Kick-off: line-tracking robot car kit

An electronics-hobby brand that sells online wants a small robot car that beginners solder together themselves. It must follow a printed black line, or steer away from obstacles, whichever the owner chooses. It is a cheap product, 50,000 kits a year. Processes and suppliers are open.

What the customer does
- Builds it with a soldering iron, cutters, pliers and screwdrivers. Most returns of such kits come from wiring mistakes, so a motor that runs backward must be curable without new parts.
- Reaches every controller pin with ordinary 2.54 mm jumper wires, and can load new programs.
- Swaps wheels: the drive shafts must suit common hobby wheels, 5.4 mm round with two flats 3.7 mm apart.

What the car does
- Tracks a black line 15 to 20 mm wide on white, indoors, on a smooth floor or table.
- In the other mode, meets a white wall head on and turns away without touching it.
- Covers a straight metre in under 8 s on fresh cells.

Supply
- 3 V from zinc-carbon AA cells (IEC R6, up to 14.5 x 50.5 mm), changed without tools.
- 1.5 hours of running per set, and about 1 W at the drives' rated load.

Limits
- Built size no more than 115 x 100 x 55 mm, over everything that sticks out.
- No more than 170 g with cells, to stay in a low postage band.
- The packed kit goes by ordinary parcel post and must survive a 1 m drop onto a hard floor.

The control program is written separately.

The designer's answer:

The car weighs little and the floor is smooth, so the hard parts are the price, the 1.5 hours on zinc-carbon cells, and turning away from a wall. I start with the layout, because it sets the weight on the wheels.

**One board for everything**

A moulded chassis with a circuit board on top needs a second large part, its mould and its screws. The parts already need a board about 100 mm long, so I let that board be the chassis: FR4, 1.6 mm thick, 104 mm long. It is 59 mm wide at the waist, between the wheels, and 79 mm at two front horns that carry the forward-looking sensors. All the parts are through-hole, for beginners.

Two driven wheels steer by speed alone, and a third point slides. A swivelling caster is one more assembly to buy. An M5 x 30 bolt with a dome nut does the job, 63 mm ahead of the axle. A plain nut clamps the bolt to the board, and the dome nut jams on the bolt's end with 7.3 mm of thread.

The cells could hang between the drives, but the gearboxes leave only 21.8 mm there, and two cells side by side need 29 mm. They go on top, across the tail, centred 10 mm behind the axle. The motors and the steel skid still keep the centre of mass ahead of the axle, by an estimated 17 mm. So the skid carries 17/63 of 1.42 N, and each wheel about 0.5 N.

**Turning away without a reverse gear**

Reversing needs a full bridge for each motor. One PNP transistor per motor is far cheaper, but then the car can only pivot about a stopped wheel. In that pivot the outer front sensor sweeps to 100 mm ahead of the axle. The sensor lenses lie 65 mm ahead, so a wall must be seen at least 35 mm from them. I have the owner set them at a white card 50 mm away, which leaves 15 mm for reaction.

Two more sensor pairs hang on their leads beside the skid, 5 mm above the floor and 20 mm apart, one on each side of the line. Every receiver feeds a load to ground, so its signal rises from 0 V and can be compared with a threshold of about a tenth of the rail, which stays inside the input range of an LM339 comparator on a low rail. The floor loads are 5.1 kilohm; the front ones are 22 kilohm, because a wall returns less light. Each of the four channels has its own trimmer.

**From 4,900 rpm to a walking line**

On a 37 mm tyre, a small motor at 4,900 rpm would drive the car at 9.5 m/s, so it needs a reduction near 50. At 0.5 N per wheel and a friction of about 1, the tyre slips at 0.5 x 0.0185 = 0.01 N m. I rate the drive just above that, at 0.012 N m.

A worm would give the ratio in one stage. At about 35% efficiency it would raise each motor's running current from 0.075 to about 0.093 A, and the cells would last only 1.3 h. I take four toothed stages: 26/9 x 36/9 x 28/16 x 31/13 = 48.2. The first is a crown gear, so the motor can lie along the car. Two motors across the car, end to end, would take 2 x 27.2 mm of motor, 2 x 18.6 mm of gearbox and 12 mm of wheel: 103.6 mm, over the limit.

Beyond the motor's own pinion, the gears turn on two axes 11.25 mm apart, a steel pin and the output shaft itself, so one pin serves the whole train. Profile shift brings the 44-tooth pairs to the same centre distance as the 45-tooth pair.

The motor is a 130-size with a 9 ohm winding. At 3 V it stalls at 0.33 A and 1.4 mN m, which through 48.2:1 at 60% is 0.04 N m, four times the slip torque. A faster winding that takes 0.12 A unloaded would empty the cells in about an hour. Without any friction the last mesh would carry 1.4 x 48.2 / 7.75 = 8.7 N. On teeth 2.1 mm wide with a form factor of 0.3 that is 28 MPa, about half of what acetal stands.

The output shaft runs directly in the plastic of both housing halves. At 100 rpm and less than 10 N, bought bearings would add cost for nothing.

**Materials and processes**

Each kit holds two of every moulded drive part, so 100,000 a year pay for moulds. The gears and shaft are acetal, which slides well. The housings, wheels and cell holder are ABS, and the housings need only a straight-pull mould. A clear TPU strap stretches round each motor's tail and hooks onto both halves. The tyres are silicone rings, pressed in a two-plate mould. The link wire is bent and the solder tags are stamped, both of tinned brass. Motors, screws, pins, springs, rivets and electronics are bought.

**Three volts**

The mode switch grounds only the two infrared emitters that its mode uses. At 1.2 V each, behind 220 ohm, the other two would waste 2 x (3 - 1.2) / 220 = 0.016 A, and the cells would not last the 1.5 hours. So the board takes 0.034 A, and running takes 2 x 0.075 + 0.034 = 0.184 A.

Without a fuse only the cells' own resistance would limit a short circuit, and rechargeable cells, which fit too, could heat the leads until they burn someone. So a resettable fuse sits at the cell holder, between the plus contact's solder tag and the red lead. It holds 0.9 A, trips at 1.8 A and adds at most 0.25 ohm.

With both motors starting the car takes about 0.6 A, and behind the fuse fresh cells of 0.4 ohm each sag to 2.4 V. The controller is therefore an STC8G1K08, which runs down to 1.9 V. Drained cells still defeat it: from a running 2.1 V the same start, then about 0.42 A, drops the rail to 2.1 - (0.42 - 0.184) x 1.05 = 1.85 V, or lower as the cells' resistance rises. So the control program must start the motors one after the other, and the sag has to be measured on drained cells. Two eight-pin headers bring out the controller's pins, and a four-pin header loads programs.

**Building it**

The gearmotors are greased and closed, and the cell holder's rivets set and its fuse soldered on, before packing. The owner solders the board, resistors first, then fits the skid and the floor sensors. The cell holder, with its contacts, goes on with foam tape, and its two leads run forward to the board. The four motor leads are soldered in next, because the motors will cover their pads. Then the gearmotors are stuck under the board on 1.5 mm foam pads. Each lead reaches either tab of its motor, so a motor that runs backward is cured by swapping two joints. The cells snap out by hand, and each wheel comes off with one screw.

**Check against the brief**

- Size: met, 104 x 87.4 x 48.5 mm, over the hub screws and the cells.
- Mass: met on the estimate, 145 g.
- Speed: met by calculation. Behind the fuse fresh cells give 2.81 V at 0.184 A, and the transistor takes about 0.1 V. With 0.68 V lost in the winding the motor turns at 406 rad/s and the car runs at 0.16 m/s, or 6.4 s per metre. It slows as the cells drain.
- Power: met by calculation. At 0.012 N m each motor takes 0.133 A; with the board that is 0.3 A, or 0.9 W at 3 V.
- Run time: not shown, for the calculation leaves hardly any margin. 0.3 Ah / 0.184 A = 1.63 h. The fuse takes 0.184 x 0.25 = 0.046 V of the 0.75 V by which the supply falls before it is down to 2.1 V. If it falls evenly, that is 6% of the time, which leaves 1.53 h. The capacity is an estimate, so this is to be tested with the fuse fitted; if it falls short, the motors or the board must draw less.
- 3 V from AA cells, changed without tools: met; the troughs take the largest R6 cell.
- Line: a 15 mm line leaves each sensor's centre 2.5 mm outside its edge, which suits. The edges of a 20 mm line lie exactly under the sensors; to be tested, and if the car loses it, the pairs must move apart.
- Wall: the geometry allows it; the sensing distance is to be tested.
- Hobby wheels: missed for the common 65 mm wheel, which hits the board's rear ears: they reach 37 mm from the centre line, and the shaft ends at 40.1 mm. The ears must be cut back and their lamps and resistors moved, as must the fuse and the battery leads, which stand up to 33 mm out on the left. The shaft itself suits on the drawn sizes, 5.4 and 3.7 mm over the whole flatted end, 9.4 mm long. Draft would widen the flats to 3.8 mm at their inner end, and a deep socket would go on tight, so the shaft is moulded without draft from its collar outward. Acetal shrinks clear of so short a wall, but ejection and deep-socketed wheels have to be tried.
- Choice of mode: met, with a slide switch on the board.
- Tools, motor direction, jumper access and programming: met.
- 1 m drop: to be tested with the packaging, which isn't in the model yet.
- Cost: not costed.

Some weak spots stay open. The front sensors look out 35 mm above the floor and miss anything lower, and dark walls return little light; the buyer has to say whether such obstacles count. The gearmotors hang on foam tape: a 20 N push on the car puts 10 N on each wheel, 19.3 mm outboard of the pad's middle and 8 mm behind it, which pulls the pad's worst corner with about 0.15 MPa. The tape's rated strength must be checked against that, or the gearboxes screwed on. They are also placed by hand, with only about 0.9 mm between the wheel and the board's rear ear, until the ears are cut back. The fuse has still to be tried, before release, on a short circuit with rechargeable cells. The two long headers are alike and unkeyed, and only one carries the supply, so its pins must be marked on the board. The power switch is rated at 0.5 A and carries the 0.6 A starting peak for a moment; starting the motors in turn would cut that to about 0.4 A, else a stronger switch is needed.

design.py (build123d, millimetres) builds the pieces and their assembly, and ends with product, the parts list, where each made piece names the folder of its shop programs. Its other words: bodies: what moves as one, the first standing still; joins: how the copies of a body hold; joints: a tree, each at 0 in the pose drawn; couples: gears, screws, belts and cables; rolls: how it runs on the floor; springs: their two ends; cables: drawn only; order: each copy with the way it comes from, and how far; show: about six seconds of the product at work; along: threaded on before the wire is fixed; yearly: how many are made in a year; spec: the ratings, loads, sizes and flows of such a product; drives: what moves each axis. Part 1 of 2:

FILE: design.py
"""Line-tracking kit car: one circuit board is the chassis, two geared motors hang under it, two AA cells lie on its tail.
The nose points to -x, and the axle lies over x = 0."""
import math

from build123d import *


LOW = (Align.CENTER, Align.CENTER, Align.MIN)
HIGH = (Align.CENTER, Align.CENTER, Align.MAX)
DRAFT, FINE_DRAFT, SHUT_OFF = 1, 0.6, 3  # a window's sides lean most, for there the mould's halves shut on each other
LEFT, RIGHT = -1, 1
SIDES = (LEFT, RIGHT)

# Wheel
TRACK = 79
TYRE_D, TYRE_CORD, TYRE_GRIP = 37, 2.3, 0.4  # the ring is drawn into its groove by its stretch
WHEEL_D, WHEEL_W, WHEEL_EDGE = 35, 6, 0.3
WHEEL_SOCKET, WHEEL_PLAY = 3.6, 0.1
HUB_SCREW_D, HUB_SCREW_L, HUB_SCREW_HOLE, HUB_SCREW_SEAT_D, HUB_SCREW_SINK = 1.7, 8, 2, 4.5, 0.6  # the shaft is two diameters across its flats
HUB_HEAD_D, HUB_HEAD_H, HUB_SCREW_POINT, HUB_SCREW_PITCH = 4.2, 1.8, 1.4, 0.64
AXLE_Z = TYRE_D / 2

# Gearbox: the common TT size. Its own z runs outward along the output shaft, from the seam of its halves.
BOX_H, BOX_HALF, BOX_TAIL, BOX_FRONT, BOX_R, BOX_EDGE = 22.4, 9.3, 11.2, -25.8, 4, 0.6
BOX_WALL, BOX_FLOOR, BULKHEAD = 1.3, 1.4, 1.5
BOX_ROOM = BOX_HALF - BOX_FLOOR
CRADLE_END, CRADLE_R, CRADLE_FLAT, MOTOR_PLAY = -37, 11.1, 8.7, 0.1
MOTOR_SEAT = 0.02  # the halves close this near on the motor's nose and flats, which place the pinion
TAB_END, TAB_W, TAB_T, TAB_HOLE_X, TAB_HOLE_D = 16.2, 5.2, 1.3, 13.7, 2.6
MOUNT_X, MOUNT_PITCH, MOUNT_D, MOUNT_BOSS_D = -20, 17.6, 3, 5
BOX_SCREW_X, BOX_SCREW_Y, BOX_SCREW_D, BOX_SCREW_L = -22.8, 5.6, 2, 14
BOX_SCREW_HOLE, BOX_SCREW_PILOT, BOX_SCREW_BOSS_D, BOX_SCREW_SEAT_D, BOX_SCREW_SINK = 2.3, 1.6, 4.8, 4, 1.2
BOX_HEAD_D, BOX_HEAD_H, BOX_SCREW_POINT = 3.8, 1.6, 1.6
PEGS = [(x, s * y) for x, y in ((8.2, 8.2), (-7, 9.4), (-23.6, 9.4)) for s in SIDES]
PEG_D, PEG_L, PEG_PLAY, PEG_BOSS_D, PEG_CORE_L = 1.5, 3, 0.15, 3.6, 7.5
PIP_D, PIP_H = 4, 2
HOOK_X, HOOK_POST, HOOK_RAMP, HOOK_LIP, HOOK_W, HOOK_GAP, HOOK_H = -31.3, 1.4, 1.2, 1, 4.6, 1, 2
HOOK_WINDOW_L, HOOK_WINDOW_W = 2.3, 5.6
SHAFT_BOSS_D, PIN_BOSS_D = 7.2, 4.2
BOX_Y = 20.2

# Gear train, 26/9 x 36/9 x 28/16 x 31/13 = 48.2 : 1. The load pushes the gears apart by their play: the crown mesh by 0.15,
# the spur meshes by 0.25, 0.25 and 0.15. The teeth are long, so that the contact ratio is then still 1.2 or more.
# Each gear: teeth, then profile shift, addendum and dedendum in modules
MODULE, PRESSURE_ANGLE, BACKLASH, ROOT_GAP = 0.5, 20, 0.1, 0.1
PINION, CROWN_TEETH, CROWN_PINION = (9, 0.45, 0.85, 1.45), 26, (9, 0.5, 0.85, 1.65)
SECOND_WHEEL, SECOND_PINION = (36, -0.4, 1.35, 1.15), (16, 0.05, 1.15, 1.45)
THIRD_WHEEL, THIRD_PINION = (28, 0.6, 1.1, 1.5), (13, 0.15, 1.1, 1.5)
OUTPUT_WHEEL = (31, 0.5, 1.1, 1.45)
PIN_X = -MODULE * (CROWN_PINION[0] + SECOND_WHEEL[0]) / 2
PIN_D, PIN_L, PIN_CHAMFER, PIN_FOOT, PIN_PRESS = 2, 18, 0.2, -8.2, 0.01  # dowel pin ISO 2338, tight in both halves
PIN_END_ROOM = 0.6  # the halves close over the longest pin that the standard allows
PIN_SEAT_END = PIN_FOOT + PIN_L + PIN_END_ROOM
RUN_PLAY, PIN_PLAY, END_PLAY, LEAD_IN = 0.2, 0.1, 0.1, 0.3  # on the diameter: a moulding in a moulding, and a gear on the ground pin
CROWN_BACK, CROWN_RIM = -4.4, (6.2, 7.3)  # the load seats its back on the pin's boss
SECOND_BACK, SECOND_W = -1.3, 2
GATE_WELL_AT, GATE_WELL_D, GATE_WELL_DEPTH = 5.5, 2.4, 0.5  # the second gear's gate is sunk, clear of the crown's teeth
THIRD_BACK, THIRD_W, THIRD_HUB_D = 3.2, 1.8, 4
OUTPUT_BACK, OUTPUT_W, OUTPUT_COLLAR_D = 5.4, 2.1, 7
PINION_FROM, PINION_L, PINION_COLLAR, PINION_COLLAR_D = -23.6, 7.6, 4.2, 5.4
PINION_PRESS, PINION_RELIEF = 0.02, 0.04  # only the thick collar grips the spindle; under the teeth the bore is free
SHAFT_D, SHAFT_FLATS, SHAFT_FLATS_FROM = 5.4, 3.7, 10.5  # the TT gearbox's double-flat shaft; no draft outside its collar, so that deep sockets fit
JOURNAL_D, SHAFT_CORE_D, SHAFT_CORE_L, SHAFT_PILOT_D, SHAFT_PILOT_L = 4.8, 2.4, 15.2, 1.3, 8.5
SHAFT_FOOT = -7  # the gated end stands 0.9 off the floor; the output wheel bears on the second gear
WHEEL_AT = TRACK / 2 - BOX_Y
SHAFT_END = WHEEL_AT - WHEEL_W / 2 + WHEEL_SOCKET

# Motor, size 130; its own z runs along the spindle from the front face
MOTOR_D, MOTOR_FLATS, CAN_L, CAN_WALL, CAP_L, CAP_WALL, CAP_R = 20, 15, 20, 0.6, 5, 1.2, 1.5
NOSE_D, NOSE_L, TAIL_D, TAIL_L = 6.1, 1.6, 10, 2.2
SPINDLE_D, SPINDLE_OUT, SPINDLE_L, SPINDLE_PLAY = 2, 9.3, 38, 0.06
KNURL_D, KNURL_FROM, KNURL_L, KNURL_RIBS = 2.1, 2.6, 3.2, 10  # a light straight knurl cuts into the pinion's collar
ARMATURE_D, ARMATURE_L, ARMATURE_Z, POLE_W, SHOE_T, SLOT_W, AIR_GAP = 12.8, 9, -9.5, 2, 1.1, 1.8, 0.4
COIL_FROM, COIL_TO, COIL_T, MAGNET_L, MAGNET_W = 2, 4.4, 1.5, 12, 11.6
COMMUTATOR_D, COMMUTATOR_L, BRUSH_Z, BRUSH_W, BRUSH_T, MOTOR_TAB_X = 4, 5.6, -22, 2, 0.3, 7.5
MOTOR_X = BOX_FRONT - MOTOR_PLAY
STRAP_T, STRAP_W, STRAP_R, STRAP_TIP_X, STRAP_TIP_R, STRAP_EYE_D = 0.8, 8, 2.5, -28, 1, 13.4
STRAP_HEAD_X, STRAP_HEAD_W, STRAP_FLUTE, STRAP_FLUTE_PITCH = -39.5, 10, (2.6, 0.8, 0.2), 1.7
STRAP_WINDOW_L, STRAP_WINDOW_W, STRAP_STRETCH = 4.5, 5.2, 0.4  # the strap is drawn into the motor's cap by its stretch

# Chassis board
BOARD_T, NOSE_X, NOSE_R, TAIL_X, WAIST = 1.6, -77.5, 52, 26.5, 59
HORN_Y, HORN_R, HORN_BLEND = 37, 2.5, 6
EAR_X, EAR_Y, EAR_R = 12.5, 37, 2.5
TOOLING_HOLES, TOOLING_D = [(16, -35), (-39, 26.6), (-47.5, -20.3)], 1.5
BOX_PAD, BOX_PAD_X, PAD_SET, PAD_R = (30, 17, 1.5), -8, 0.1, 1
HOLDER_PAD = (48, 22, 0.5)
BOARD_Z = AXLE_Z + BOX_H / 2 + BOX_PAD[2] - PAD_SET
TOP = BOARD_Z + BOARD_T

# Skid
SKID_X, SKID_D, SKID_L, SKID_HOLE, SKID_HEAD_D, SKID_HEAD_H = -63, 5, 30, 5.3, 8.2, 3.2
SKID_PITCH, SKID_POINT, SKID_TURN = 0.8, 0.6, -25
NUT_FLATS, NUT_H, NUT_CHAMFER, DOME_H, DOME_HEX, DOME_D = 8, 4.7, 0.5, 10, 4, 7.6
DOME_THREAD = DOME_H + SKID_L - TOP  # DIN 1587 allows 7.21 to 7.79; it is locked by jamming on the bolt's end, and the hexagon nut clamps the board

# Cell holder; its own origin is the middle of its underside
CELL_D, CELL_L, CELL_EDGE, CELL_PIP_D, CELL_PIP_L, CELL_MINUS_D, CELL_MINUS_L = 14.3, 50.3, 0.5, 5.1, 1.2, 7, 0.2  # IEC R6 (AA)
HOLDER_X, HOLDER_W, HOLDER_L, HOLDER_H, HOLDER_R = 10, 31.4, 57.5, 14.5, 5.5
HOLDER_WALL, HOLDER_END, CELL_PITCH, DIVIDER_H = 1, 1.2, 14.6, 4.5  # room for two cells of the largest size, 14.5
HOLDER_CORNER_R = HOLDER_END / 2  # the tray's inside corners
LIP_Y, LIP_L, LIP_ANGLE, LIP_SLOPE, LIP_R = 14.7, 13.5, 50, 12, 2
CELL_Z = HOLDER_WALL + CELL_D / 2
HOLDER_Z = TOP + HOLDER_PAD[2]
END_IN = HOLDER_L / 2 - HOLDER_END
EYELET_D, EYELET_BORE, EYELET_ROLL_D, EYELET_ROLL_T, EYELET_HOLE = 2.5, 1.8, 4, 0.5, 2.7
EYELET_HEAD_D, EYELET_HEAD_T, EYELET_FACE_D, EYELET_RIM = 5.8, 0.7, 3.4, 0.2  # the plus contact
RIVET_HEAD_D, RIVET_HEAD_T = 4.6, 0.4  # it passes through the spring's coils
RAMP_Z, RAMP_RISE, RAMP_ANGLE = 3.1, 0.35, 20  # it lifts a cell's pip onto the plus contact's rim
FLOOR_WINDOW, SPRING_WINDOW_SETBACK = (7.2, 3), 1.5
LINK_WIRE, LINK_EYE_R, LINK_EYE_ANGLE = 0.5, 1.6, 190
TAG_T, TAG_D, TAG_W, TAG_L, TAG_WIRE_HOLE, TAG_ANGLE = LINK_WIRE, 5, 3.2, 4.6, 1, 45
FUSE_W, FUSE_L, FUSE_T, FUSE_R, FUSE_PITCH, FUSE_LIFT, FUSE_SETBACK = 7.4, 10, 3, 2, 5.1, 1, 2.5  # it stands clear of the rivets' tails
SPRING_D, SPRING_TOP_D, SPRING_WIRE, SPRING_COILS, SPRING_FREE = 7.8, 6.4, 0.6, 3, 7  # 1.5 N/mm: 3.5 N on the shortest cell, 5.5 N on the longest
SPRING_EYE_R, SPRING_EYE_ANGLE, SPRING_FLAT_ANGLE = 1.6, 270, 90  # its first turn is a small eye under the rivet's head
SEAT_W, SEAT_NOTCH_D, SEAT_RISE = 9, 6.1, 1
SPRING_L = 2 * END_IN - LINK_WIRE - EYELET_HEAD_T - CELL_L

# Electronic parts; their own origin lies on the board's upper face
PITCH, LEAD_D, LEAD_HOLE, PIN_HOLE, LEAD_BEND = 2.54, 0.5, 0.8, 1, 0.55
LEAD_END, PIN_END = -BOARD_T - 0.8, -3  # wire leads are clipped; the pins of chips and headers stay as sold
RESISTOR_L, RESISTOR_D, RESISTOR_WAIST, RESISTOR_R, RESISTOR_SPAN = 6, 2.3, 2, 0.8, 3 * PITCH  # each place has room for the largest body, 6.3 x 2.5
TRIMMER_W, TRIMMER_LEGS, TRIMMER_BASE, TRIMMER_CAP_D, TRIMMER_H, TRIMMER_STEM_D = 6.4, 5, (2.4, 4.8), 6.4, 7.4, 2.4
TRIMMER_SLOT, TRIMMER_FLAT, TRIMMER_TURN = (4.6, 1, 1.4), 2.4, 210
TRIMMER_LEG = (0.3, 0.8)  # the RM-065's flat legs take holes of 1.0
TO92_D, TO92_FLAT, TO92_H, TO92_LIFT, TO92_STAGGER = 4.8, 1.3, 4.6, 6.5, 1.9
SWITCH_L, SWITCH_W, SWITCH_H, SWITCH_WALL, SWITCH_TRAVEL, KNOB_W, KNOB_H = 8.6, 3.6, 3.8, 0.4, 2, 1.5, 2.5
IR_D, IR_L, IR_FLANGE_D, IR_FLANGE_T, IR_AXIS_Z, IR_SETBACK = 3, 5.2, 3.8, 1, 2.2, 0.8
EMITTER_NOSE_R, RECEIVER_NOSE_R = 1.4, 0.4
FLOOR_GAP = 5  # the floor sensors hang on their leads
SLIDER_L, SLIDER_W, SLIDER_T = 4.5, 2.6, 1.6
CHIP_L, CHIP_W, CHIP_H, CHIP_LIFT, CHIP_DRAFT, CHIP_NOTCH_D, CHIP_DIMPLE_D, CHIP_MARK = 19.2, 6.3, 3.3, 0.5, 7, 1.6, 1.5, 0.3  # DIP, rows 7.62 apart
CHIP_DIMPLE_AT, CHIP_EJECTOR_AT, CHIP_EJECTOR_D = 2, 2.5, 1.8
LEG_T, LEG_W, LEG_SHOULDER, END_SHOULDER, DIE_PAD_W = 0.25, 0.5, 1.4, 0.9, 2
HEADER_H, HEADER_CORNER, HEADER_PIN, HEADER_PRESS, HEADER_PIN_TOP = 2.5, 0.4, 0.64, 0.02, 8.5  # 2.54 pin header
LAMP_D, LAMP_H, LAMP_FLANGE_D, LAMP_FLANGE_T, LAMP_LIFT = 5, 8.6, 5.8, 1, 0.2
CAPACITOR_PITCH, DISC_D, DISC_T, DISC_RIM, DISC_Z = 2.5, 4.8, 1.8, 1, 3.4
BULK_D, BULK_H, BULK_LIFT, BULK_TOP_D, BULK_WAIST_Z, SLEEVE_T, VENT_SCORE = 6.3, 11, 0.3, 4.7, 2, 0.2, 0.15

# Places on the board: x, y, angle
FLOOR_Y, FLOOR_EMITTER_X, FLOOR_RECEIVER_X = 10, -69, -63.9
AHEAD_X, AHEAD_EMITTER_Y, AHEAD_RECEIVER_Y = -58.7, 35.9, 31.2
TRIMMER_X, TRIMMER_INNER_Y, TRIMMER_OUTER_Y = -52.8, 12.3, 22.4
PULL_UP_X, PULL_UP_Y, PULL_UP_PITCH = -36.6, 20.3, PITCH
LAMP_X, LAMP_Y, LAMP_RESISTOR_X, LAMP_RESISTOR_Y = 22.8, 34.8, 20, 30.35
CONTROLLER_X, COMPARATOR_X, HEADER_Y, MODE_X = -24.5, -47.2, 9.4, -8.9
TRIMMERS = {"RV1": (TRIMMER_X, -TRIMMER_OUTER_Y, 0), "RV2": (TRIMMER_X, -TRIMMER_INNER_Y, 0), "RV3": (TRIMMER_X, TRIMMER_INNER_Y, 0), "RV4": (TRIMMER_X, TRIMMER_OUTER_Y, 0)}
TRIMMER_SETTINGS = (-5, -25, -20, -20)
RESISTORS_220 = {"R11": (-65.6, 15.5, 0), "R17": (-65.6, -15.5, 0), "R14": (-59.2, 22.5, 90), "R20": (-58.9, -19.6, -90),
                 "R9": (LAMP_RESISTOR_X, -LAMP_RESISTOR_Y, 0), "R8": (LAMP_RESISTOR_X, LAMP_RESISTOR_Y, 0)}
RESISTORS_510 = {"R6": (-37.8, -16.6, 0), "R7": (-25.3, PULL_UP_Y, 90)}
RESISTORS_5K1 = {"R12": (-58.7, FLOOR_Y, 90), "R15": (-58.7, -FLOOR_Y, -90), "R22": (-31.3, -16.2, 90),
                 **{ref: (PULL_UP_X + k * PULL_UP_PITCH, PULL_UP_Y, 90) for k, ref in enumerate(("R3", "R2", "R4", "R5"))}}
RESISTORS_22K = {"R18": (-68.2, 21.7, 90), "R21": (-68.2, -21.7, -90)}
TRANSISTORS = {"Q1": (-42.4, -12.4, 0), "Q2": (-43.2, 12.4, 180)}
SWITCHES = {"SW1": (-28.1, -23.6, 90), "SW2": (MODE_X, -5.7, -90)}
AHEAD_EMITTERS = {"D9": (AHEAD_X, -AHEAD_EMITTER_Y, 0), "D7": (AHEAD_X, AHEAD_EMITTER_Y, 0)}
AHEAD_RECEIVERS = {"Q6": (AHEAD_X, -AHEAD_RECEIVER_Y, 0), "Q5": (AHEAD_X, AHEAD_RECEIVER_Y, 0)}
FLOOR_EMITTERS = {"D5": (FLOOR_EMITTER_X, -FLOOR_Y, 90), "D3": (FLOOR_EMITTER_X, FLOOR_Y, 90)}
FLOOR_RECEIVERS = {"Q4": (FLOOR_RECEIVER_X, -FLOOR_Y, 90), "Q3": (FLOOR_RECEIVER_X, FLOOR_Y, 90)}
MOTOR_PADS = {"J5": (-43.5, -22.9, 0), "J6": (-42.5, 24.8, 180)}
SUPPLY_PADS = {"J4": (-28.6, -15.9, 0)}
CONTROLLER, COMPARATOR = {"U1": (CONTROLLER_X, 0, 0)}, {"U2": (COMPARATOR_X, 0, 180)}
HEADERS = {"J1": (CONTROLLER_X, -HEADER_Y, 0), "J3": (CONTROLLER_X, HEADER_Y, 180)}
ISP_HEADER = {"J2": (MODE_X, 5.9, -90)}
DISC_CAPACITORS = {"C2": (-38.5, -23, -90), "C4": (-41, -23.8, 90), "C5": (-43.6, 19, 0)}
BULK_CAPACITOR = {"C1": (-33.6, -24.2, -90)}
LAMPS = {"D1": (LAMP_X, -LAMP_Y, 180), "D2": (LAMP_X, LAMP_Y, 180)}


def row(count, pitch=PITCH, y=0.0):
    """Pins along x, centred."""
    return [((k - (count - 1) / 2) * pitch, y) for k in range(count)]


def dip(count):
    """The pins of a 7.62 wide DIP package, from pin 1 on."""
    return row(count // 2, y=-1.5 * PITCH) + row(count // 2, y=1.5 * PITCH)[::-1]


RESISTOR_PINS = row(2, RESISTOR_SPAN)
TRIMMER_PINS = [(-TRIMMER_LEGS / 2, -TRIMMER_LEGS / 2), (TRIMMER_LEGS / 2, 0), (-TRIMMER_LEGS / 2, TRIMMER_LEGS / 2)]
TO92_PINS = [(TO92_STAGGER / 2, 0), (-TO92_STAGGER / 2, PITCH), (-TO92_STAGGER / 2, -PITCH)]  # base, emitter, collector
PAIR_PINS = [(0, PITCH / 2), (0, -PITCH / 2)]
# Each kind of part: its places, its pins from pin 1 on, the drill
FOOTPRINTS = {
    "resistor": ({**RESISTORS_220, **RESISTORS_510, **RESISTORS_5K1, **RESISTORS_22K}, RESISTOR_PINS, LEAD_HOLE),
    "trimmer": (TRIMMERS, TRIMMER_PINS, PIN_HOLE),
    "transistor": (TRANSISTORS, TO92_PINS, LEAD_HOLE),
    "switch": (SWITCHES, row(3), LEAD_HOLE),
    "sensor": ({**AHEAD_EMITTERS, **AHEAD_RECEIVERS, **FLOOR_EMITTERS, **FLOOR_RECEIVERS}, PAIR_PINS, LEAD_HOLE),
    "wires": ({**MOTOR_PADS, **SUPPLY_PADS}, PAIR_PINS, PIN_HOLE),
    "controller": (CONTROLLER, dip(16), LEAD_HOLE),
    "comparator": (COMPARATOR, dip(14), LEAD_HOLE),
    "header": (HEADERS, row(8), PIN_HOLE),
    "isp header": (ISP_HEADER, row(4), PIN_HOLE),
    "disc capacitor": (DISC_CAPACITORS, row(2, CAPACITOR_PITCH), LEAD_HOLE),
    "bulk capacitor": (BULK_CAPACITOR, row(2, CAPACITOR_PITCH), LEAD_HOLE),
    "lamp": (LAMPS, row(2), LEAD_HOLE),
}


def polar(radius, angle):
    return radius * math.cos(math.radians(angle)), radius * math.sin(math.radians(angle))


def lean(height, draft=DRAFT):
    return height * math.tan(math.radians(draft))


def pins_at(place, pins):
    """Where the pins of a part at this place lie on the board."""
    x, y, angle = place
    c, s = polar(1, angle)
    return [(x + c * u - s * v, y + s * u + c * v) for u, v in pins]


# ---------------------------------------------------------------- chassis

def board_outline():
    nose = Vector(NOSE_X + NOSE_R, 0)
    horn = Vector(nose.X - math.sqrt((NOSE_R - HORN_R) ** 2 - HORN_Y ** 2), HORN_Y)
    blend_y = WAIST / 2 + HORN_BLEND
    blend = Vector(horn.X + math.sqrt((HORN_R + HORN_BLEND) ** 2 - (HORN_Y - blend_y) ** 2), blend_y)
    horn_start = nose + (horn - nose).normalized() * NOSE_R
    horn_end = horn + (blend - horn).normalized() * HORN_R
    with BuildSketch() as outline:
        with BuildLine():
            RadiusArc((NOSE_X, 0), horn_start, NOSE_R)
            ThreePointArc(horn_start, horn + Vector(0, HORN_R), horn_end)
            RadiusArc(horn_end, (blend.X, WAIST / 2), -HORN_BLEND)
            FilletPolyline((blend.X, WAIST / 2), (EAR_X, WAIST / 2), (EAR_X, EAR_Y), (TAIL_X, EAR_Y), (TAIL_X, 0), radius=EAR_R)
            mirror(about=Plane.XZ)
        make_face()
    return outline.sketch


def make_chassis_board():
    outline = board_outline()
    with BuildPart() as board:
        with BuildSketch():
            add(outline)
            with Locations((SKID_X, 0)):
                Circle(SKID_HOLE / 2, mode=Mode.SUBTRACT)
            with Locations(*TOOLING_HOLES):
                Circle(TOOLING_D / 2, mode=Mode.SUBTRACT)
            for places, pins, drill in FOOTPRINTS.values():
                with Locations(*[pin for place in places.values() for pin in pins_at(place, pins)]):
                    Circle(drill / 2, mode=Mode.SUBTRACT)
        extrude(amount=BOARD_T)
    return board.part


def foam_pad(length, width, thickness):
    with BuildPart() as pad:
        with BuildSketch():
            RectangleRounded(length, width, PAD_R)
        extrude(amount=thickness)
    return pad.part


def make_gearbox_pad():
    return foam_pad(*BOX_PAD)


def make_holder_pad():
    return foam_pad(*HOLDER_PAD)


# ---------------------------------------------------------------- gearbox housing

SCREWS = [(BOX_SCREW_X, s * BOX_SCREW_Y) for s in SIDES]
MOUNTS = [(MOUNT_X, s * MOUNT_PITCH / 2) for s in SIDES]


def box_block(inset_side, inset_front, height):
    """The gearbox's plan, set in from its outside and raised with draft."""
    front, tail = BOX_FRONT + inset_front, BOX_TAIL - inset_side
    with BuildPart() as block:
        with BuildSketch() as plan:
            with Locations(((front + tail) / 2, 0)):
                Rectangle(tail - front, BOX_H - 2 * inset_side)
            fillet(plan.vertices().group_by(Axis.X)[-1], BOX_R - inset_side)
        extrude(amount=height, taper=DRAFT)
    return block.part


def cradle_block(radius, flat, front, back):
    """Half of the motor's flatted round, from front to back, with draft on both ends."""
    with BuildPart() as block:
        with BuildSketch():
            with Locations(((front + back) / 2, 0)):
                Rectangle(back - front, 3 * radius)
        extrude(amount=flat, taper=FINE_DRAFT)
        with Locations(((front + back) / 2, 0, 0)):
            Cylinder(radius, 2 * (back - front), rotation=(0, 90, 0), mode=Mode.INTERSECT)
    return block.part


def gear_room():
    """The hollow of one half, less the bosses along its walls."""
    block = box_block(BOX_WALL, BULKHEAD, BOX_ROOM)
    with BuildPart() as room:
        add(block)
        fillet(room.edges().group_by(Axis.Z)[-1], BOX_WALL / 3)
        for places, d in ((PEGS[:4], PEG_BOSS_D), (MOUNTS, MOUNT_BOSS_D), (SCREWS, BOX_SCREW_BOSS_D)):
            with Locations(*places):
                Cone(d / 2, d / 2 + lean(BOX_ROOM), BOX_ROOM, align=LOW, mode=Mode.SUBTRACT)
        for side in SIDES:
            with Locations((MOUNT_X, side * BOX_SCREW_Y)):
                Box(BOX_H, BOX_H, BOX_ROOM, align=(Align.MAX, Align.MIN if side > 0 else Align.MAX, Align.MIN), mode=Mode.SUBTRACT)
    return room.part


def hook_window():
    """The opening under the hook's lip."""
    with BuildPart() as window:
        with BuildSketch(Plane.XY.offset(CRADLE_FLAT + HOOK_GAP)):
            with Locations((HOOK_X + HOOK_WINDOW_L / 2, 0)):
                Rectangle(HOOK_WINDOW_L, HOOK_WINDOW_W)
        extrude(amount=-(HOOK_GAP + 2), taper=-DRAFT)
    return window.part


def gearbox_half():
    """What both halves share: shell, motor cradle, strap hook, tail tab and mounting holes."""
    shell, room, window = box_block(0, 0, BOX_HALF), gear_room(), hook_window()
    cradle = cradle_block(CRADLE_R, CRADLE_FLAT, CRADLE_END, BOX_FRONT + BULKHEAD / 2)
    pocket = cradle_block(MOTOR_D / 2 + MOTOR_PLAY, MOTOR_FLATS / 2 + MOTOR_SEAT, CRADLE_END - 1, BOX_FRONT)
    hook_top = CRADLE_FLAT + HOOK_H
    with BuildPart() as half:
        add(shell)
        fillet(half.edges().group_by(Axis.Z)[-1], BOX_EDGE)
        add(cradle)
        with BuildSketch() as tab:
            with Locations((BOX_TAIL - BOX_WALL / 2, 0)):
                Rectangle(TAB_END - BOX_TAIL + BOX_WALL / 2, TAB_W, align=(Align.MIN, Align.CENTER))
            fillet(tab.vertices().group_by(Axis.X)[-1], TAB_T)
        extrude(amount=TAB_T, taper=DRAFT)
        with BuildSketch(Plane.XZ):
            Polygon((HOOK_X - HOOK_POST - HOOK_RAMP, CRADLE_FLAT), (HOOK_X + HOOK_LIP, CRADLE_FLAT), (HOOK_X + HOOK_LIP, hook_top), (HOOK_X - HOOK_POST, hook_top), align=None)
        extrude(amount=HOOK_W / 2, both=True)
        add([room, pocket, window], mode=Mode.SUBTRACT)
        with Locations((BOX_FRONT + BULKHEAD / 2, 0, 0)):
            Cylinder(NOSE_D / 2 + MOTOR_SEAT, 2 * BULKHEAD, rotation=(0, 90, 0), mode=Mode.SUBTRACT)
        with Locations(*MOUNTS):
            Cone(MOUNT_D / 2 + lean(BOX_HALF / 2, FINE_DRAFT), MOUNT_D / 2 - lean(BOX_HALF / 2, FINE_DRAFT), BOX_HALF, align=LOW, mode=Mode.SUBTRACT)
        with Locations((TAB_HOLE_X, 0)):
            Cylinder(TAB_HOLE_D / 2, TAB_T, align=LOW, mode=Mode.SUBTRACT)
    return half.part


def bore(diameter, start, end, draft=0.0):
    """A hole along z that opens at start, with a lead-in there; with draft it has its diameter half way down."""
    way, r, taper = math.copysign(1, end - start), diameter / 2, lean(abs(end - start) / 2, draft)
    with BuildPart() as hole:
        with BuildSketch(Plane.XZ):
            Polygon((0, start), (r + taper + LEAD_IN, start), (r + taper, start + way * LEAD_IN), (r - taper, end), (0, end), align=None)
        revolve(axis=Axis.Z)
    return hole.part


def journal_radius(z):
    return JOURNAL_D / 2 - lean(OUTPUT_BACK - z, FINE_DRAFT)


def make_outer_half():
    common = gearbox_half()
    bearing, pin_seat = bore(SHAFT_D + RUN_PLAY, BOX_ROOM, BOX_HALF), bore(PIN_D - PIN_PRESS, BOX_ROOM, PIN_SEAT_END)
    socket, screw_hole = bore(PEG_D + PEG_PLAY, 0, BOX_ROOM, FINE_DRAFT), bore(BOX_SCREW_HOLE, 0, BOX_HALF, FINE_DRAFT)
    with BuildPart() as half:
        add(common)
        with Locations((PIN_X, 0, BOX_HALF)):
            Cone(PIP_D / 2, PIP_D / 2 - lean(PIP_H), PIP_H, align=LOW)
        fillet(half.edges().group_by(Axis.Z)[-1], LEAD_IN)
        add(bearing, mode=Mode.SUBTRACT)
        with Locations((PIN_X, 0)):
            add(pin_seat, mode=Mode.SUBTRACT)
        with Locations(*PEGS):
            add(socket, mode=Mode.SUBTRACT)
        with Locations(*SCREWS):
            add(screw_hole, mode=Mode.SUBTRACT)
        with Locations(*[(x, y, BOX_HALF) for x, y in SCREWS]):
            Cylinder(BOX_SCREW_SEAT_D / 2, BOX_SCREW_SINK, align=HIGH, mode=Mode.SUBTRACT)
    return half.part


def make_inner_half():
    common = gearbox_half()
    shaft_boss, pin_boss = -SECOND_BACK + END_PLAY, -CROWN_BACK
    bearing, pin_seat = bore(2 * journal_radius(-(shaft_boss + BOX_ROOM) / 2) + RUN_PLAY, shaft_boss, BOX_ROOM, FINE_DRAFT), bore(PIN_D - PIN_PRESS, pin_boss, -PIN_FOOT)
    pilot, core_hole = bore(BOX_SCREW_PILOT, 0, BOX_HALF, FINE_DRAFT), bore(PEG_D, BOX_HALF, BOX_HALF - PEG_CORE_L, FINE_DRAFT)
    with BuildPart() as half:
        add(common)
        for x, d, top in ((0, SHAFT_BOSS_D, shaft_boss), (PIN_X, PIN_BOSS_D, pin_boss)):
            with Locations((x, 0, top)):
                Cone(d / 2, d / 2 + lean(BOX_ROOM - top), BOX_ROOM - top, align=LOW)
        with Locations(*PEGS):
            Cylinder(PEG_D / 2, PEG_L, align=HIGH)
        chamfer(half.edges().group_by(Axis.Z)[0], LEAD_IN)
        add(bearing, mode=Mode.SUBTRACT)
        with Locations((PIN_X, 0)):
            add(pin_seat, mode=Mode.SUBTRACT)
        with Locations(*SCREWS):
            add(pilot, mode=Mode.SUBTRACT)
        with Locations(*PEGS):
            add(core_hole, mode=Mode.SUBTRACT)
    return half.part


STRAP_BACK = MOTOR_X - CAN_L - CAP_L + STRAP_STRETCH


def strap_profile(grow):
    """The strap's inner face (grow = 0) or a face that far outside it, seen across the motor."""
    half = lambda x: CRADLE_FLAT + grow + lean(x - CRADLE_END, FINE_DRAFT)
    back = STRAP_BACK - grow
    with BuildSketch(Plane.XZ) as profile:
        shape = Polygon((back, -half(back)), (STRAP_TIP_X, -half(STRAP_TIP_X)), (STRAP_TIP_X, half(STRAP_TIP_X)), (back, half(back)), align=None)
        fillet(shape.vertices().group_by(Axis.X)[0], STRAP_R + grow)
    return profile.sketch


def make_motor_strap():
    outer, inner = strap_profile(STRAP_T), strap_profile(0)
    neck_half, tip_half = STRAP_W / 2 + lean(STRAP_HEAD_X - STRAP_BACK, FINE_DRAFT), STRAP_HEAD_W / 2 + lean(STRAP_TIP_X - STRAP_HEAD_X, FINE_DRAFT)
    edge = [(STRAP_BACK - STRAP_T, STRAP_W / 2), (STRAP_HEAD_X, neck_half), (STRAP_HEAD_X + STRAP_T, STRAP_HEAD_W / 2), (STRAP_TIP_X, tip_half)]
    flute_l, flute_w, flute_depth = STRAP_FLUTE
    with BuildPart() as strap:
        extrude(outer, amount=STRAP_W, both=True)
        extrude(inner, amount=STRAP_W, both=True, mode=Mode.SUBTRACT)
        with BuildSketch() as plan:
            Polygon(*[(x, -y) for x, y in edge], *edge[::-1], align=None)
            fillet(plan.vertices().group_by(Axis.X)[-1], STRAP_TIP_R)
            with Locations((HOOK_X - STRAP_WINDOW_L / 2, 0)):
                RectangleRounded(STRAP_WINDOW_L, STRAP_WINDOW_W, LEAD_IN, mode=Mode.SUBTRACT)
        extrude(amount=BOX_H, both=True, mode=Mode.INTERSECT)
        for side in SIDES:
            with BuildSketch(Plane.XY.offset(side * (CRADLE_FLAT + STRAP_T - flute_depth))):
                with Locations(*[(HOOK_X - STRAP_WINDOW_L, k * STRAP_FLUTE_PITCH) for k in (-1, 0, 1)]):
                    SlotOverall(2 * flute_l, flute_w)
            extrude(amount=side * STRAP_T, mode=Mode.SUBTRACT)
        with BuildSketch(Plane.YZ.offset(STRAP_BACK)):
            Circle(STRAP_EYE_D / 2)
            Rectangle(STRAP_EYE_D, 2 * (CRADLE_FLAT - STRAP_R - LEAD_IN), mode=Mode.INTERSECT)
        extrude(amount=-STRAP_T)
        with Locations((STRAP_BACK, 0, 0)):
            Cylinder(TAIL_D / 2 + MOTOR_PLAY, 4 * STRAP_T, rotation=(0, 90, 0), mode=Mode.SUBTRACT)
    return strap.part


# ---------------------------------------------------------------- gears

def tip_radius(gear):
    return MODULE * (gear[0] / 2 + gear[1] + gear[2])


def root_radius(gear):
    return MODULE * (gear[0] / 2 + gear[1] - gear[3])


def base_radius(gear):
    return MODULE * gear[0] / 2 * math.cos(math.radians(PRESSURE_ANGLE))


def half_tooth(gear, radius):
    """Half the angle that an involute tooth covers at this radius, in degrees."""
    teeth, shift = gear[:2]
    involute, pressure = lambda a: math.tan(a) - a, math.radians(PRESSURE_ANGLE)
    thickness = MODULE * (math.pi / 2 + 2 * shift * math.tan(pressure)) - BACKLASH / 2
    return math.degrees(thickness / (MODULE * teeth) + involute(pressure) - involute(math.acos(min(base_radius(gear) / radius, 1))))


def spur(gear, phase=0.0):
    """The outline of a spur gear. Phase 0 puts a tooth on +x, 0.5 a gap."""
    step, root, tip = 360 / gear[0], root_radius(gear), tip_radius(gear)
    foot = max(base_radius(gear), root)
    radii = (foot, foot + 0.4 * (tip - foot), tip)
    with BuildSketch() as outline:
        with BuildLine():
            for k in range(gear[0]):
                at = (k + phase) * step
                flank = lambda r, way: polar(r, at + way * half_tooth(gear, r))
                for way in (-1, 1):
                    ThreePointArc(*[flank(r, way) for r in radii])
                    if foot > root:
                        Line(flank(root, way), flank(foot, way))
                Line(flank(tip, -1), flank(tip, 1))
                Line(flank(root, 1), polar(root, at + step - half_tooth(gear, root)))
        make_face()
    return outline.sketch


CROWN_ROOT = -tip_radius(PINION) - ROOT_GAP
CROWN_TIP = -root_radius(PINION) - ROOT_GAP


def crown_section(radius):
    """A crown tooth at this radius: the rack that the motor pinion rolls on there."""
    rolling = radius * PINION[0] / CROWN_TEETH
    slope = math.tan(math.acos(base_radius(PINION) / rolling))
    half = math.pi * radius / CROWN_TEETH - rolling * math.radians(half_tooth(PINION, rolling)) - BACKLASH / 2
    top, foot = half - slope * (CROWN_TIP + rolling), half + slope * (-rolling - CROWN_ROOT)
    with BuildSketch(Plane.YZ.offset(radius)) as section:
        Polygon((-foot, CROWN_ROOT), (foot, CROWN_ROOT), (top, CROWN_TIP), (-top, CROWN_TIP), align=None)
    return section.sketch


def make_pinion():
    teeth, seat = spur(PINION, 0.75), bore(SPINDLE_D - PINION_PRESS, 0, PINION_COLLAR)  # one tooth points at the crown gear
    with BuildPart() as pinion:
        Cone(PINION_COLLAR_D / 2 - lean(PINION_COLLAR), PINION_COLLAR_D / 2, PINION_COLLAR, align=LOW)
        extrude(Pos(0, 0, PINION_COLLAR) * teeth, amount=PINION_L - PINION_COLLAR, dir=(0, 0, 1))
        add(seat, mode=Mode.SUBTRACT)
        with Locations((0, 0, PINION_COLLAR)):
            Cylinder((SPINDLE_D + PINION_RELIEF) / 2, PINION_L, align=LOW, mode=Mode.SUBTRACT)
    return pinion.part


def make_crown_gear():
    sections, small = [crown_section(r) for r in CROWN_RIM], spur(CROWN_PINION, 0.5)
    top = THIRD_BACK - END_PLAY
    seat = bore(PIN_D + PIN_PLAY, CROWN_BACK, top)
    with BuildPart() as tooth:
        loft(sections)
    with BuildPart() as gear:
        with Locations((0, 0, CROWN_BACK)):
            Cylinder(CROWN_RIM[1] + END_PLAY, CROWN_ROOT - CROWN_BACK, align=LOW)
        with PolarLocations(0, CROWN_TEETH, 180 / CROWN_TEETH):
            add(tooth.part)
        extrude(Pos(0, 0, CROWN_ROOT) * small, amount=top - CROWN_ROOT, dir=(0, 0, 1))
        add(seat, mode=Mode.SUBTRACT)
    return gear.part


def make_second_gear():
    large, small, top = spur(SECOND_WHEEL), spur(SECOND_PINION), OUTPUT_BACK - END_PLAY
    seat = bore(2 * journal_radius((top + SECOND_BACK) / 2) + RUN_PLAY, top, SECOND_BACK, FINE_DRAFT)  # it follows the journal's draft
    with BuildPart() as gear:
        extrude(Pos(0, 0, SECOND_BACK) * large, amount=SECOND_W, dir=(0, 0, 1))
        extrude(Pos(0, 0, SECOND_BACK + SECOND_W) * small, amount=top - SECOND_BACK - SECOND_W, dir=(0, 0, 1))
        add(seat, mode=Mode.SUBTRACT)
        with Locations((0, GATE_WELL_AT, SECOND_BACK)):
            Cone(GATE_WELL_D / 2, GATE_WELL_D / 2 - LEAD_IN, GATE_WELL_DEPTH, align=LOW, mode=Mode.SUBTRACT)
    return gear.part


def make_third_gear():
    large, small = spur(THIRD_WHEEL, 0.5), spur(THIRD_PINION, 0.5)
    teeth_top, top = OUTPUT_BACK + OUTPUT_W + END_PLAY, BOX_ROOM - END_PLAY
    seat = bore(PIN_D + PIN_PLAY, THIRD_BACK, top)
    with BuildPart() as gear:
        extrude(Pos(0, 0, THIRD_BACK) * large, amount=THIRD_W, dir=(0, 0, 1))
        extrude(Pos(0, 0, THIRD_BACK + THIRD_W) * small, amount=teeth_top - THIRD_BACK - THIRD_W, dir=(0, 0, 1))
        with Locations((0, 0, teeth_top)):
            Cylinder(THIRD_HUB_D / 2, top - teeth_top, align=LOW)
        add(seat, mode=Mode.SUBTRACT)
    return gear.part


def make_output_shaft():
    teeth, foot, collar = spur(OUTPUT_WHEEL, 0.5), SHAFT_FOOT, BOX_ROOM - END_PLAY
    pilot = bore(SHAFT_PILOT_D, SHAFT_END, SHAFT_END - SHAFT_PILOT_L, FINE_DRAFT)
    with BuildPart() as shaft:
        with BuildSketch(Plane.XZ):
            Polygon((0, foot), (journal_radius(foot) - LEAD_IN, foot), (journal_radius(foot + LEAD_IN), foot + LEAD_IN), (JOURNAL_D / 2, OUTPUT_BACK), (OUTPUT_COLLAR_D / 2, OUTPUT_BACK), (OUTPUT_COLLAR_D / 2, collar),
                    (SHAFT_D / 2, collar), (SHAFT_D / 2, SHAFT_END - LEAD_IN), (SHAFT_D / 2 - LEAD_IN, SHAFT_END), (0, SHAFT_END), align=None)
        revolve(axis=Axis.Z)
        extrude(Pos(0, 0, OUTPUT_BACK) * teeth, amount=OUTPUT_W, dir=(0, 0, 1))
        with BuildSketch(Plane.YZ):
            Polygon((SHAFT_FLATS / 2, SHAFT_FLATS_FROM), (SHAFT_D, SHAFT_FLATS_FROM), (SHAFT_D, SHAFT_END), (SHAFT_FLATS / 2, SHAFT_END), align=None)
            mirror(about=Plane.YZ)
        extrude(amount=SHAFT_D, both=True, mode=Mode.SUBTRACT)
        add(pilot, mode=Mode.SUBTRACT)
        with Locations((0, 0, foot)):
            Cone(SHAFT_CORE_D / 2, SHAFT_CORE_D / 2 - lean(SHAFT_CORE_L, FINE_DRAFT), SHAFT_CORE_L, align=LOW, mode=Mode.SUBTRACT)
    return shaft.part


# ---------------------------------------------------------------- wheel

GROOVE_R = (TYRE_D - TYRE_CORD) / 2 + TYRE_GRIP


def make_wheel():
    with BuildPart() as wheel:
        Cylinder(WHEEL_D / 2, WHEEL_W)
        chamfer(wheel.edges().filter_by(GeomType.CIRCLE), WHEEL_EDGE)
        with BuildSketch(Plane.XZ):
            with Locations((GROOVE_R + TYRE_CORD / 2, 0)):
                SlotCenterToCenter(TYRE_CORD, TYRE_CORD)
        revolve(axis=Axis.Z, mode=Mode.SUBTRACT)
        with BuildSketch(Plane.XY.offset(-WHEEL_W / 2)):
            Circle((SHAFT_D + WHEEL_PLAY) / 2)
            Rectangle(2 * SHAFT_D, SHAFT_FLATS + WHEEL_PLAY, mode=Mode.INTERSECT)
        extrude(amount=WHEEL_SOCKET, mode=Mode.SUBTRACT)
        chamfer(wheel.faces().sort_by(Axis.Z)[0].inner_wires()[0].edges(), LEAD_IN)
        with Locations((0, 0, WHEEL_W / 2)):
            CounterBoreHole(HUB_SCREW_HOLE / 2, HUB_SCREW_SEAT_D / 2, HUB_SCREW_SINK, WHEEL_W)
    return wheel.part


def make_tyre():
    with BuildPart() as tyre:
        Torus((TYRE_D - TYRE_CORD) / 2, TYRE_CORD / 2)
    return tyre.part


# ---------------------------------------------------------------- motor

def flatted(inset, start, end):
    """The motor's section, set in from its outside, between two heights."""
    with BuildPart() as block:
        with BuildSketch(Plane.XY.offset(start)):
            Circle(MOTOR_D / 2 - inset)
            Rectangle(MOTOR_D, MOTOR_FLATS - 2 * inset, mode=Mode.INTERSECT)
        extrude(amount=end - start)
    return block.part


def make_motor_can():
    outside, inside = flatted(0, -CAN_L, 0), flatted(CAN_WALL, -CAN_L, -CAN_WALL)
    with BuildPart() as can:
        add(outside)
        fillet(can.edges().group_by(Axis.Z)[-1], CAN_WALL)
        add(inside, mode=Mode.SUBTRACT)
        Cylinder(NOSE_D / 2, NOSE_L, align=LOW)
        Hole((SPINDLE_D + SPINDLE_PLAY) / 2)
    return can.part


def make_motor_magnet():
    with BuildPart() as magnet:
        with BuildSketch(Plane.XY.offset(ARMATURE_Z)):
            Circle(MOTOR_D / 2 - CAN_WALL)
            Circle(ARMATURE_D / 2 + AIR_GAP, mode=Mode.SUBTRACT)
            Rectangle(MOTOR_D, MAGNET_W, align=(Align.MIN, Align.CENTER), mode=Mode.INTERSECT)
        extrude(amount=MAGNET_L / 2, both=True)
    return magnet.part


def make_motor_brush():
    """A brush with its solder tab; it bears on the commutator and leaves through the cap's flat."""
    x, y = COMMUTATOR_D / 2, -MOTOR_FLATS / 2
    with BuildPart() as brush:
        with BuildSketch():
            Polygon((x, x), (x, y - BRUSH_T), (MOTOR_TAB_X + BRUSH_W / 2, y - BRUSH_T), (MOTOR_TAB_X + BRUSH_W / 2, y), (x + BRUSH_T, y), (x + BRUSH_T, x), align=None)
        extrude(amount=BRUSH_W / 2, both=True)
    return brush.part


def make_motor_cap():
    back = -CAN_L - CAP_L
    outside, inside = flatted(0, back, -CAN_L), flatted(CAP_WALL, back + CAP_WALL, -CAN_L)
    with BuildPart() as cap:
        add(outside)
        fillet(cap.edges().group_by(Axis.Z)[0], CAP_R)
        add(inside, mode=Mode.SUBTRACT)
        with Locations((0, 0, back)):
            Cylinder(TAIL_D / 2, TAIL_L, align=HIGH)
        fillet(cap.edges().group_by(Axis.Z)[0], CAN_WALL)
        Hole((SPINDLE_D + SPINDLE_PLAY) / 2, CAN_L + CAP_L + TAIL_L)
        with Locations(*[(s * (COMMUTATOR_D + BRUSH_T) / 2, -MOTOR_FLATS / 2, BRUSH_Z) for s in SIDES]):
            Box(BRUSH_T, 4 * CAP_WALL, BRUSH_W, mode=Mode.SUBTRACT)
    return cap.part

def make_motor_rotor():
    with BuildPart() as rotor:
        with BuildSketch(Plane.XY.offset(ARMATURE_Z)):
            Circle(ARMATURE_D / 2)
            Circle(ARMATURE_D / 2 - SHOE_T, mode=Mode.SUBTRACT)
            with PolarLocations(ARMATURE_D / 2, 3, 60):
                Rectangle(4 * SHOE_T, SLOT_W, mode=Mode.SUBTRACT)
            with PolarLocations(0, 3):
                Rectangle((ARMATURE_D - SHOE_T) / 2, POLE_W, align=(Align.MIN, Align.CENTER))
            Circle(COIL_FROM)
        extrude(amount=ARMATURE_L / 2, both=True)
        with Locations((0, 0, SPINDLE_OUT)):
            Cylinder(SPINDLE_D / 2, SPINDLE_L, align=HIGH)
        chamfer(rotor.edges().group_by(Axis.Z)[-1], LEAD_IN)
        with BuildSketch(Plane.XY.offset(KNURL_FROM)):
            with PolarLocations(KNURL_D / 2 - RUN_PLAY, KNURL_RIBS):
                RegularPolygon(RUN_PLAY, 4)
        extrude(amount=KNURL_L)
        with Locations((0, 0, -CAN_L - CAP_L + CAP_WALL + END_PLAY)):
            Cylinder(COMMUTATOR_D / 2, COMMUTATOR_L, align=LOW)
        with Locations((0, 0, -CAN_WALL - END_PLAY)):
            Cylinder(COMMUTATOR_D / 2, CAP_WALL, align=HIGH)
    return rotor.part


def make_motor_coil():
    with BuildPart() as coil:
        with BuildSketch(Plane.YZ.offset(COIL_FROM)):
            with Locations((0, ARMATURE_Z)):
                RectangleRounded(POLE_W + 2 * COIL_T, ARMATURE_L + 2 * COIL_T, COIL_T)
                Rectangle(POLE_W, ARMATURE_L, mode=Mode.SUBTRACT)
        extrude(amount=COIL_TO - COIL_FROM)
    return coil.part


# ---------------------------------------------------------------- cell holder

CELL_ROOM = HOLDER_W / 2 - HOLDER_WALL - CELL_PITCH / 2
LIPS = [(sx, sy) for sx in SIDES for sy in SIDES]


def lip_window():
    """The opening under one lip, from below the floor up to the lip's underside."""
    x = polar(CELL_ROOM, LIP_ANGLE)[0] - LEAD_IN
    near, far, top = CELL_PITCH / 2 + x, CELL_PITCH / 2 + CELL_ROOM, CELL_Z + math.sqrt(CELL_ROOM ** 2 - x ** 2)
    with BuildPart() as window:
        with BuildSketch(Plane.XZ):
            with BuildLine():
                Polyline((near, top), (near - lean(top, SHUT_OFF), 0), (far + lean(CELL_Z), 0), (far, CELL_Z))
                RadiusArc((near, top), (far, CELL_Z), CELL_ROOM)
            make_face()
        extrude(amount=LIP_L, both=True)
        with BuildSketch(Plane.YZ):
            Trapezoid(LIP_L + LEAD_IN + 2 * lean(CELL_Z, SHUT_OFF), HOLDER_H, 90 - SHUT_OFF, align=(Align.CENTER, Align.MIN))
        extrude(amount=HOLDER_W, mode=Mode.INTERSECT)
    return window.part


def holder_lip():
    """One lip that curls over a cell."""
    tip = polar(CELL_ROOM, LIP_ANGLE)
    top = math.sqrt((CELL_ROOM + HOLDER_WALL) ** 2 - (tip[0] + LEAD_IN) ** 2)
    with BuildPart() as lip:
        with BuildSketch(Plane.XZ):
            with Locations((CELL_PITCH / 2, CELL_Z)):
                Circle(CELL_ROOM + HOLDER_WALL)
                Circle(CELL_ROOM, mode=Mode.SUBTRACT)
                Polygon((tip[0], 0), (HOLDER_W, 0), (HOLDER_W, CELL_D), (tip[0] + lean(CELL_D - tip[1], LIP_SLOPE), CELL_D), tip, align=None, mode=Mode.INTERSECT)
        extrude(amount=LIP_L, both=True)
        with BuildSketch(Plane.YZ) as side:
            with Locations((0, CELL_Z)):
                Trapezoid(LIP_L, top + LEAD_IN, 90 - LIP_SLOPE, align=(Align.CENTER, Align.MIN))
            fillet(side.vertices().group_by(Axis.Y)[-1], LIP_R)
        extrude(amount=HOLDER_W, mode=Mode.INTERSECT)
    return lip.part


def spring_seat():
    """The rear cell's spring stands on this pad, level with the link wire; a notch lets the rivet clamp the spring's eye on the wire."""
    rise, top, toe, back = CELL_Z - HOLDER_WALL, CELL_Z + SEAT_RISE, -SPRING_WINDOW_SETBACK, HOLDER_END / 2
    with BuildPart() as seat:
        with BuildSketch(Plane.YZ) as side:
            Polygon((toe, 0), (back, 0), (back, top), (lean(SEAT_RISE, FINE_DRAFT) - LINK_WIRE, top), (-lean(rise, FINE_DRAFT) - LINK_WIRE, HOLDER_WALL), (toe, HOLDER_WALL), align=None)
            fillet(side.vertices().group_by(Axis.Y)[1].sort_by(Axis.X)[-1], HOLDER_CORNER_R)
        extrude(amount=SEAT_W, both=True)
        with BuildSketch(Plane.XZ):
            Trapezoid(SEAT_W, top, 90 - FINE_DRAFT, align=(Align.CENTER, Align.MIN))
        extrude(amount=SEAT_W, both=True, mode=Mode.INTERSECT)
        with BuildSketch(Plane.XZ):
            with Locations((0, CELL_Z)):
                Circle(SEAT_NOTCH_D / 2)
                Polygon(*[(side * (SEAT_NOTCH_D / 2 + lean(z)), z) for side, z in ((LEFT, 0), (RIGHT, 0), (RIGHT, CELL_Z), (LEFT, CELL_Z))], align=None)
        extrude(amount=HOLDER_END, both=True, mode=Mode.SUBTRACT)
    return seat.part


def window_sides():
    """A floor window seen along the cells. Its leaning sides run on as those of the ramp above it."""
    with BuildSketch(Plane.XZ) as sides:
        Trapezoid(FLOOR_WINDOW[0], HOLDER_H, 90 - SHUT_OFF, align=(Align.CENTER, Align.MIN))
    return sides.sketch


def plus_ramp(height):
    """The wedge above a plus contact, on the end wall at +y."""
    back, sides = lean(HOLDER_H, FINE_DRAFT), window_sides()
    with BuildPart() as ramp:
        with BuildSketch(Plane.YZ):
            with Locations((END_IN, CELL_Z)):
                Polygon((back, 0), (back, RAMP_Z + (height + back) / lean(1, RAMP_ANGLE)), (-height, RAMP_Z), (-height, 0), align=None)
        extrude(amount=CELL_D, both=True)
        extrude(sides, amount=HOLDER_L, both=True, mode=Mode.INTERSECT)
    return ramp.part


def floor_window(wall, top):
    """An opening through the floor, up to the height top, along the end wall whose face lies at y = wall."""
    width, length = FLOOR_WINDOW
    back, sides = wall + lean(CELL_Z, FINE_DRAFT), window_sides()
    with BuildPart() as window:
        with BuildSketch(Plane.YZ):
            Polygon((back - length, 0), (back, 0), (back - lean(top, FINE_DRAFT), top), (back - length + lean(top, SHUT_OFF), top), align=None)
        extrude(amount=width, both=True)
        extrude(sides, amount=HOLDER_L, both=True, mode=Mode.INTERSECT)
    return window.part


def holder_room():
    """The hollow of the tray, parted into two troughs by the divider, with its corners rounded."""
    with BuildPart() as room:
        with BuildSketch(Plane((0, 0, CELL_Z), x_dir=(1, 0, 0), z_dir=(0, 0, -1))):
            Rectangle(HOLDER_W - 2 * HOLDER_WALL, 2 * END_IN)
        extrude(amount=CELL_Z - HOLDER_WALL, taper=FINE_DRAFT)
        with BuildSketch(Plane.XZ):
            with Locations((0, HOLDER_WALL)):
                Trapezoid(HOLDER_END, DIVIDER_H - HOLDER_WALL, 90 - DRAFT, align=(Align.CENTER, Align.MIN))
        extrude(amount=HOLDER_L, both=True, mode=Mode.SUBTRACT)
        fillet([edge for edge in room.edges() if edge.bounding_box().min.Z < 2 * HOLDER_WALL], HOLDER_CORNER_R)
    return room.part


PLUS_ENDS = [(Pos(-CELL_PITCH / 2, 0), LINK_WIRE), (Pos(CELL_PITCH / 2, 0) * Rot(0, 0, 180), 0)]  # each one's place, and what lies under its eyelet's head


def make_cell_holder():
    room, lip, window, seat = holder_room(), holder_lip(), lip_window(), spring_seat()
    ramps = [place * plus_ramp(under + RAMP_RISE) for place, under in PLUS_ENDS]
    ramp_window, spring_window = floor_window(END_IN, CELL_Z + RAMP_Z), floor_window(END_IN - SPRING_WINDOW_SETBACK, HOLDER_WALL)
    grow = 2 * lean(CELL_Z, FINE_DRAFT)
    with BuildPart() as holder:
        with BuildSketch():
            Rectangle(HOLDER_W + grow, HOLDER_L + grow)
        extrude(amount=HOLDER_H, taper=FINE_DRAFT)
        fillet(holder.edges().filter_by(Axis.Y).group_by(Axis.Z)[-1], HOLDER_R)
        add(room, mode=Mode.SUBTRACT)
        with BuildSketch(Plane.XY.offset(CELL_Z)):
            Rectangle(2 * HOLDER_W, 2 * END_IN)
        extrude(amount=HOLDER_H, taper=-FINE_DRAFT, mode=Mode.SUBTRACT)
        with Locations((CELL_PITCH / 2, END_IN)):
            add(seat)
        with Locations((CELL_PITCH / 2, 0)):
            add(spring_window, mode=Mode.SUBTRACT)
        add(ramps)
        with Locations(*[place for place, _ in PLUS_ENDS]):
            add(ramp_window, mode=Mode.SUBTRACT)
        with Locations(*[Pos(0, sy * LIP_Y) * Rot(0, 0, 90 - 90 * sx) for sx, sy in LIPS]):
            add(window, mode=Mode.SUBTRACT)
            add(lip)
        with BuildSketch(Plane.XZ):
            with Locations(*[(s * CELL_PITCH / 2, CELL_Z) for s in SIDES]):
                Circle(EYELET_HOLE / 2)
        extrude(amount=HOLDER_L, both=True, mode=Mode.SUBTRACT)
    return holder.part


def make_contact_spring():
    """As fitted: the eye, a flat half turn out to the base, and the tapered coils, which begin and end flat."""
    base_r, top_r, rise = (SPRING_D - SPRING_WIRE) / 2, (SPRING_TOP_D - SPRING_WIRE) / 2, SPRING_L - SPRING_WIRE
    step, wound = 15, 360 * SPRING_COILS
    points = [(*polar(SPRING_EYE_R, angle), 0) for angle in range(-SPRING_EYE_ANGLE, 0, step)]
    points += [Vector((SPRING_EYE_R - base_r) / 2, 0) + polar((SPRING_EYE_R + base_r) / 2, angle) for angle in range(0, 180, step)]
    for angle in range(0, wound + 2 * SPRING_FLAT_ANGLE + 1, step):
        share = min(max((angle - SPRING_FLAT_ANGLE) / wound, 0), 1)
        points.append((*polar(base_r + share * (top_r - base_r), 180 + angle), share * rise))
    with BuildPart() as spring:
        with BuildLine() as path:
            coil = Spline(*[Vector(point) + (0, 0, SPRING_WIRE / 2) for point in points])
        with BuildSketch(Plane(coil @ 0, z_dir=coil % 0)):
            Circle(SPRING_WIRE / 2)
        sweep(path=path.line)
    return spring.part


def tubular_rivet(head_d, head_t, face_d, rim, grip):
    """As set: the head stands on z = 0 and slopes from its face down to its rim, and the tail is rolled over."""
    with BuildPart() as rivet:
        with BuildSketch(Plane.XZ):
            Polygon((0, 0), (head_d / 2, 0), (head_d / 2, rim), (face_d / 2, head_t), (0, head_t), align=None)
        revolve(axis=Axis.Z)
        Cylinder(EYELET_D / 2, grip, align=HIGH)
        with Locations((0, 0, -grip)):
            Cylinder(EYELET_ROLL_D / 2, EYELET_ROLL_T, align=HIGH)
        fillet(rivet.edges().group_by(Axis.Z)[0], LEAD_IN)
        Hole(EYELET_BORE / 2)
    return rivet.part


def make_eyelet():
    """The plus contact; it clamps the link wire or a solder tag to the end wall."""
    return tubular_rivet(EYELET_HEAD_D, EYELET_HEAD_T, EYELET_FACE_D, EYELET_RIM, HOLDER_END + LINK_WIRE)


def make_spring_rivet():
    """It clamps a spring's eye, and the link wire or a solder tag, to the end wall."""
    return tubular_rivet(RIVET_HEAD_D, RIVET_HEAD_T, EYELET_ROLL_D, EYELET_RIM, SPRING_WIRE + HOLDER_END + LINK_WIRE)


def make_link_wire():
    """It joins the two cells in series: one eye under the plus contact, the other under the spring's eye."""
    x, r = CELL_PITCH / 2, LINK_EYE_R
    with BuildPart() as link:
        with BuildLine() as path:
            CenterArc((-x, 0), r, -90 - LINK_EYE_ANGLE, LINK_EYE_ANGLE)
            Line((-x, -r), (x, -r))
            CenterArc((x, 0), r, -90, LINK_EYE_ANGLE)
        with BuildSketch(Plane.YZ):
            with Locations((-r, 0)):
                Circle(LINK_WIRE / 2)
        sweep(path=path.line)
    return link.part


def make_solder_tag():
    with BuildPart() as tag:
        with BuildSketch():
            Circle(TAG_D / 2)
            with Locations((TAG_L / 2, 0)):
                SlotCenterToCenter(TAG_L, TAG_W)
            Circle(EYELET_HOLE / 2, mode=Mode.SUBTRACT)
            with Locations((TAG_L, 0)):
                Circle(TAG_WIRE_HOLE / 2, mode=Mode.SUBTRACT)
        extrude(amount=TAG_T)
    return tag.part


def make_fuse():
    """Its origin lies on the plus tag's face, over the wire hole; one wire is soldered flat on the tag, the other to the red lead."""
    r, z, inside = LEAD_D / 2, FUSE_LIFT + FUSE_T / 2, -FUSE_SETBACK - FUSE_T / 2
    leads = [lead((0, 1, r), (0, -1, r), (0, inside, z)), lead((FUSE_PITCH, 0, z), (FUSE_PITCH, inside, z))]
    with BuildPart() as fuse:
        with BuildSketch(Plane.XY.offset(FUSE_LIFT)):
            with Locations((FUSE_PITCH / 2, -FUSE_SETBACK - FUSE_L / 2)):
                RectangleRounded(FUSE_W, FUSE_L, FUSE_R)
        extrude(amount=FUSE_T)
        add(leads)
    return fuse.part
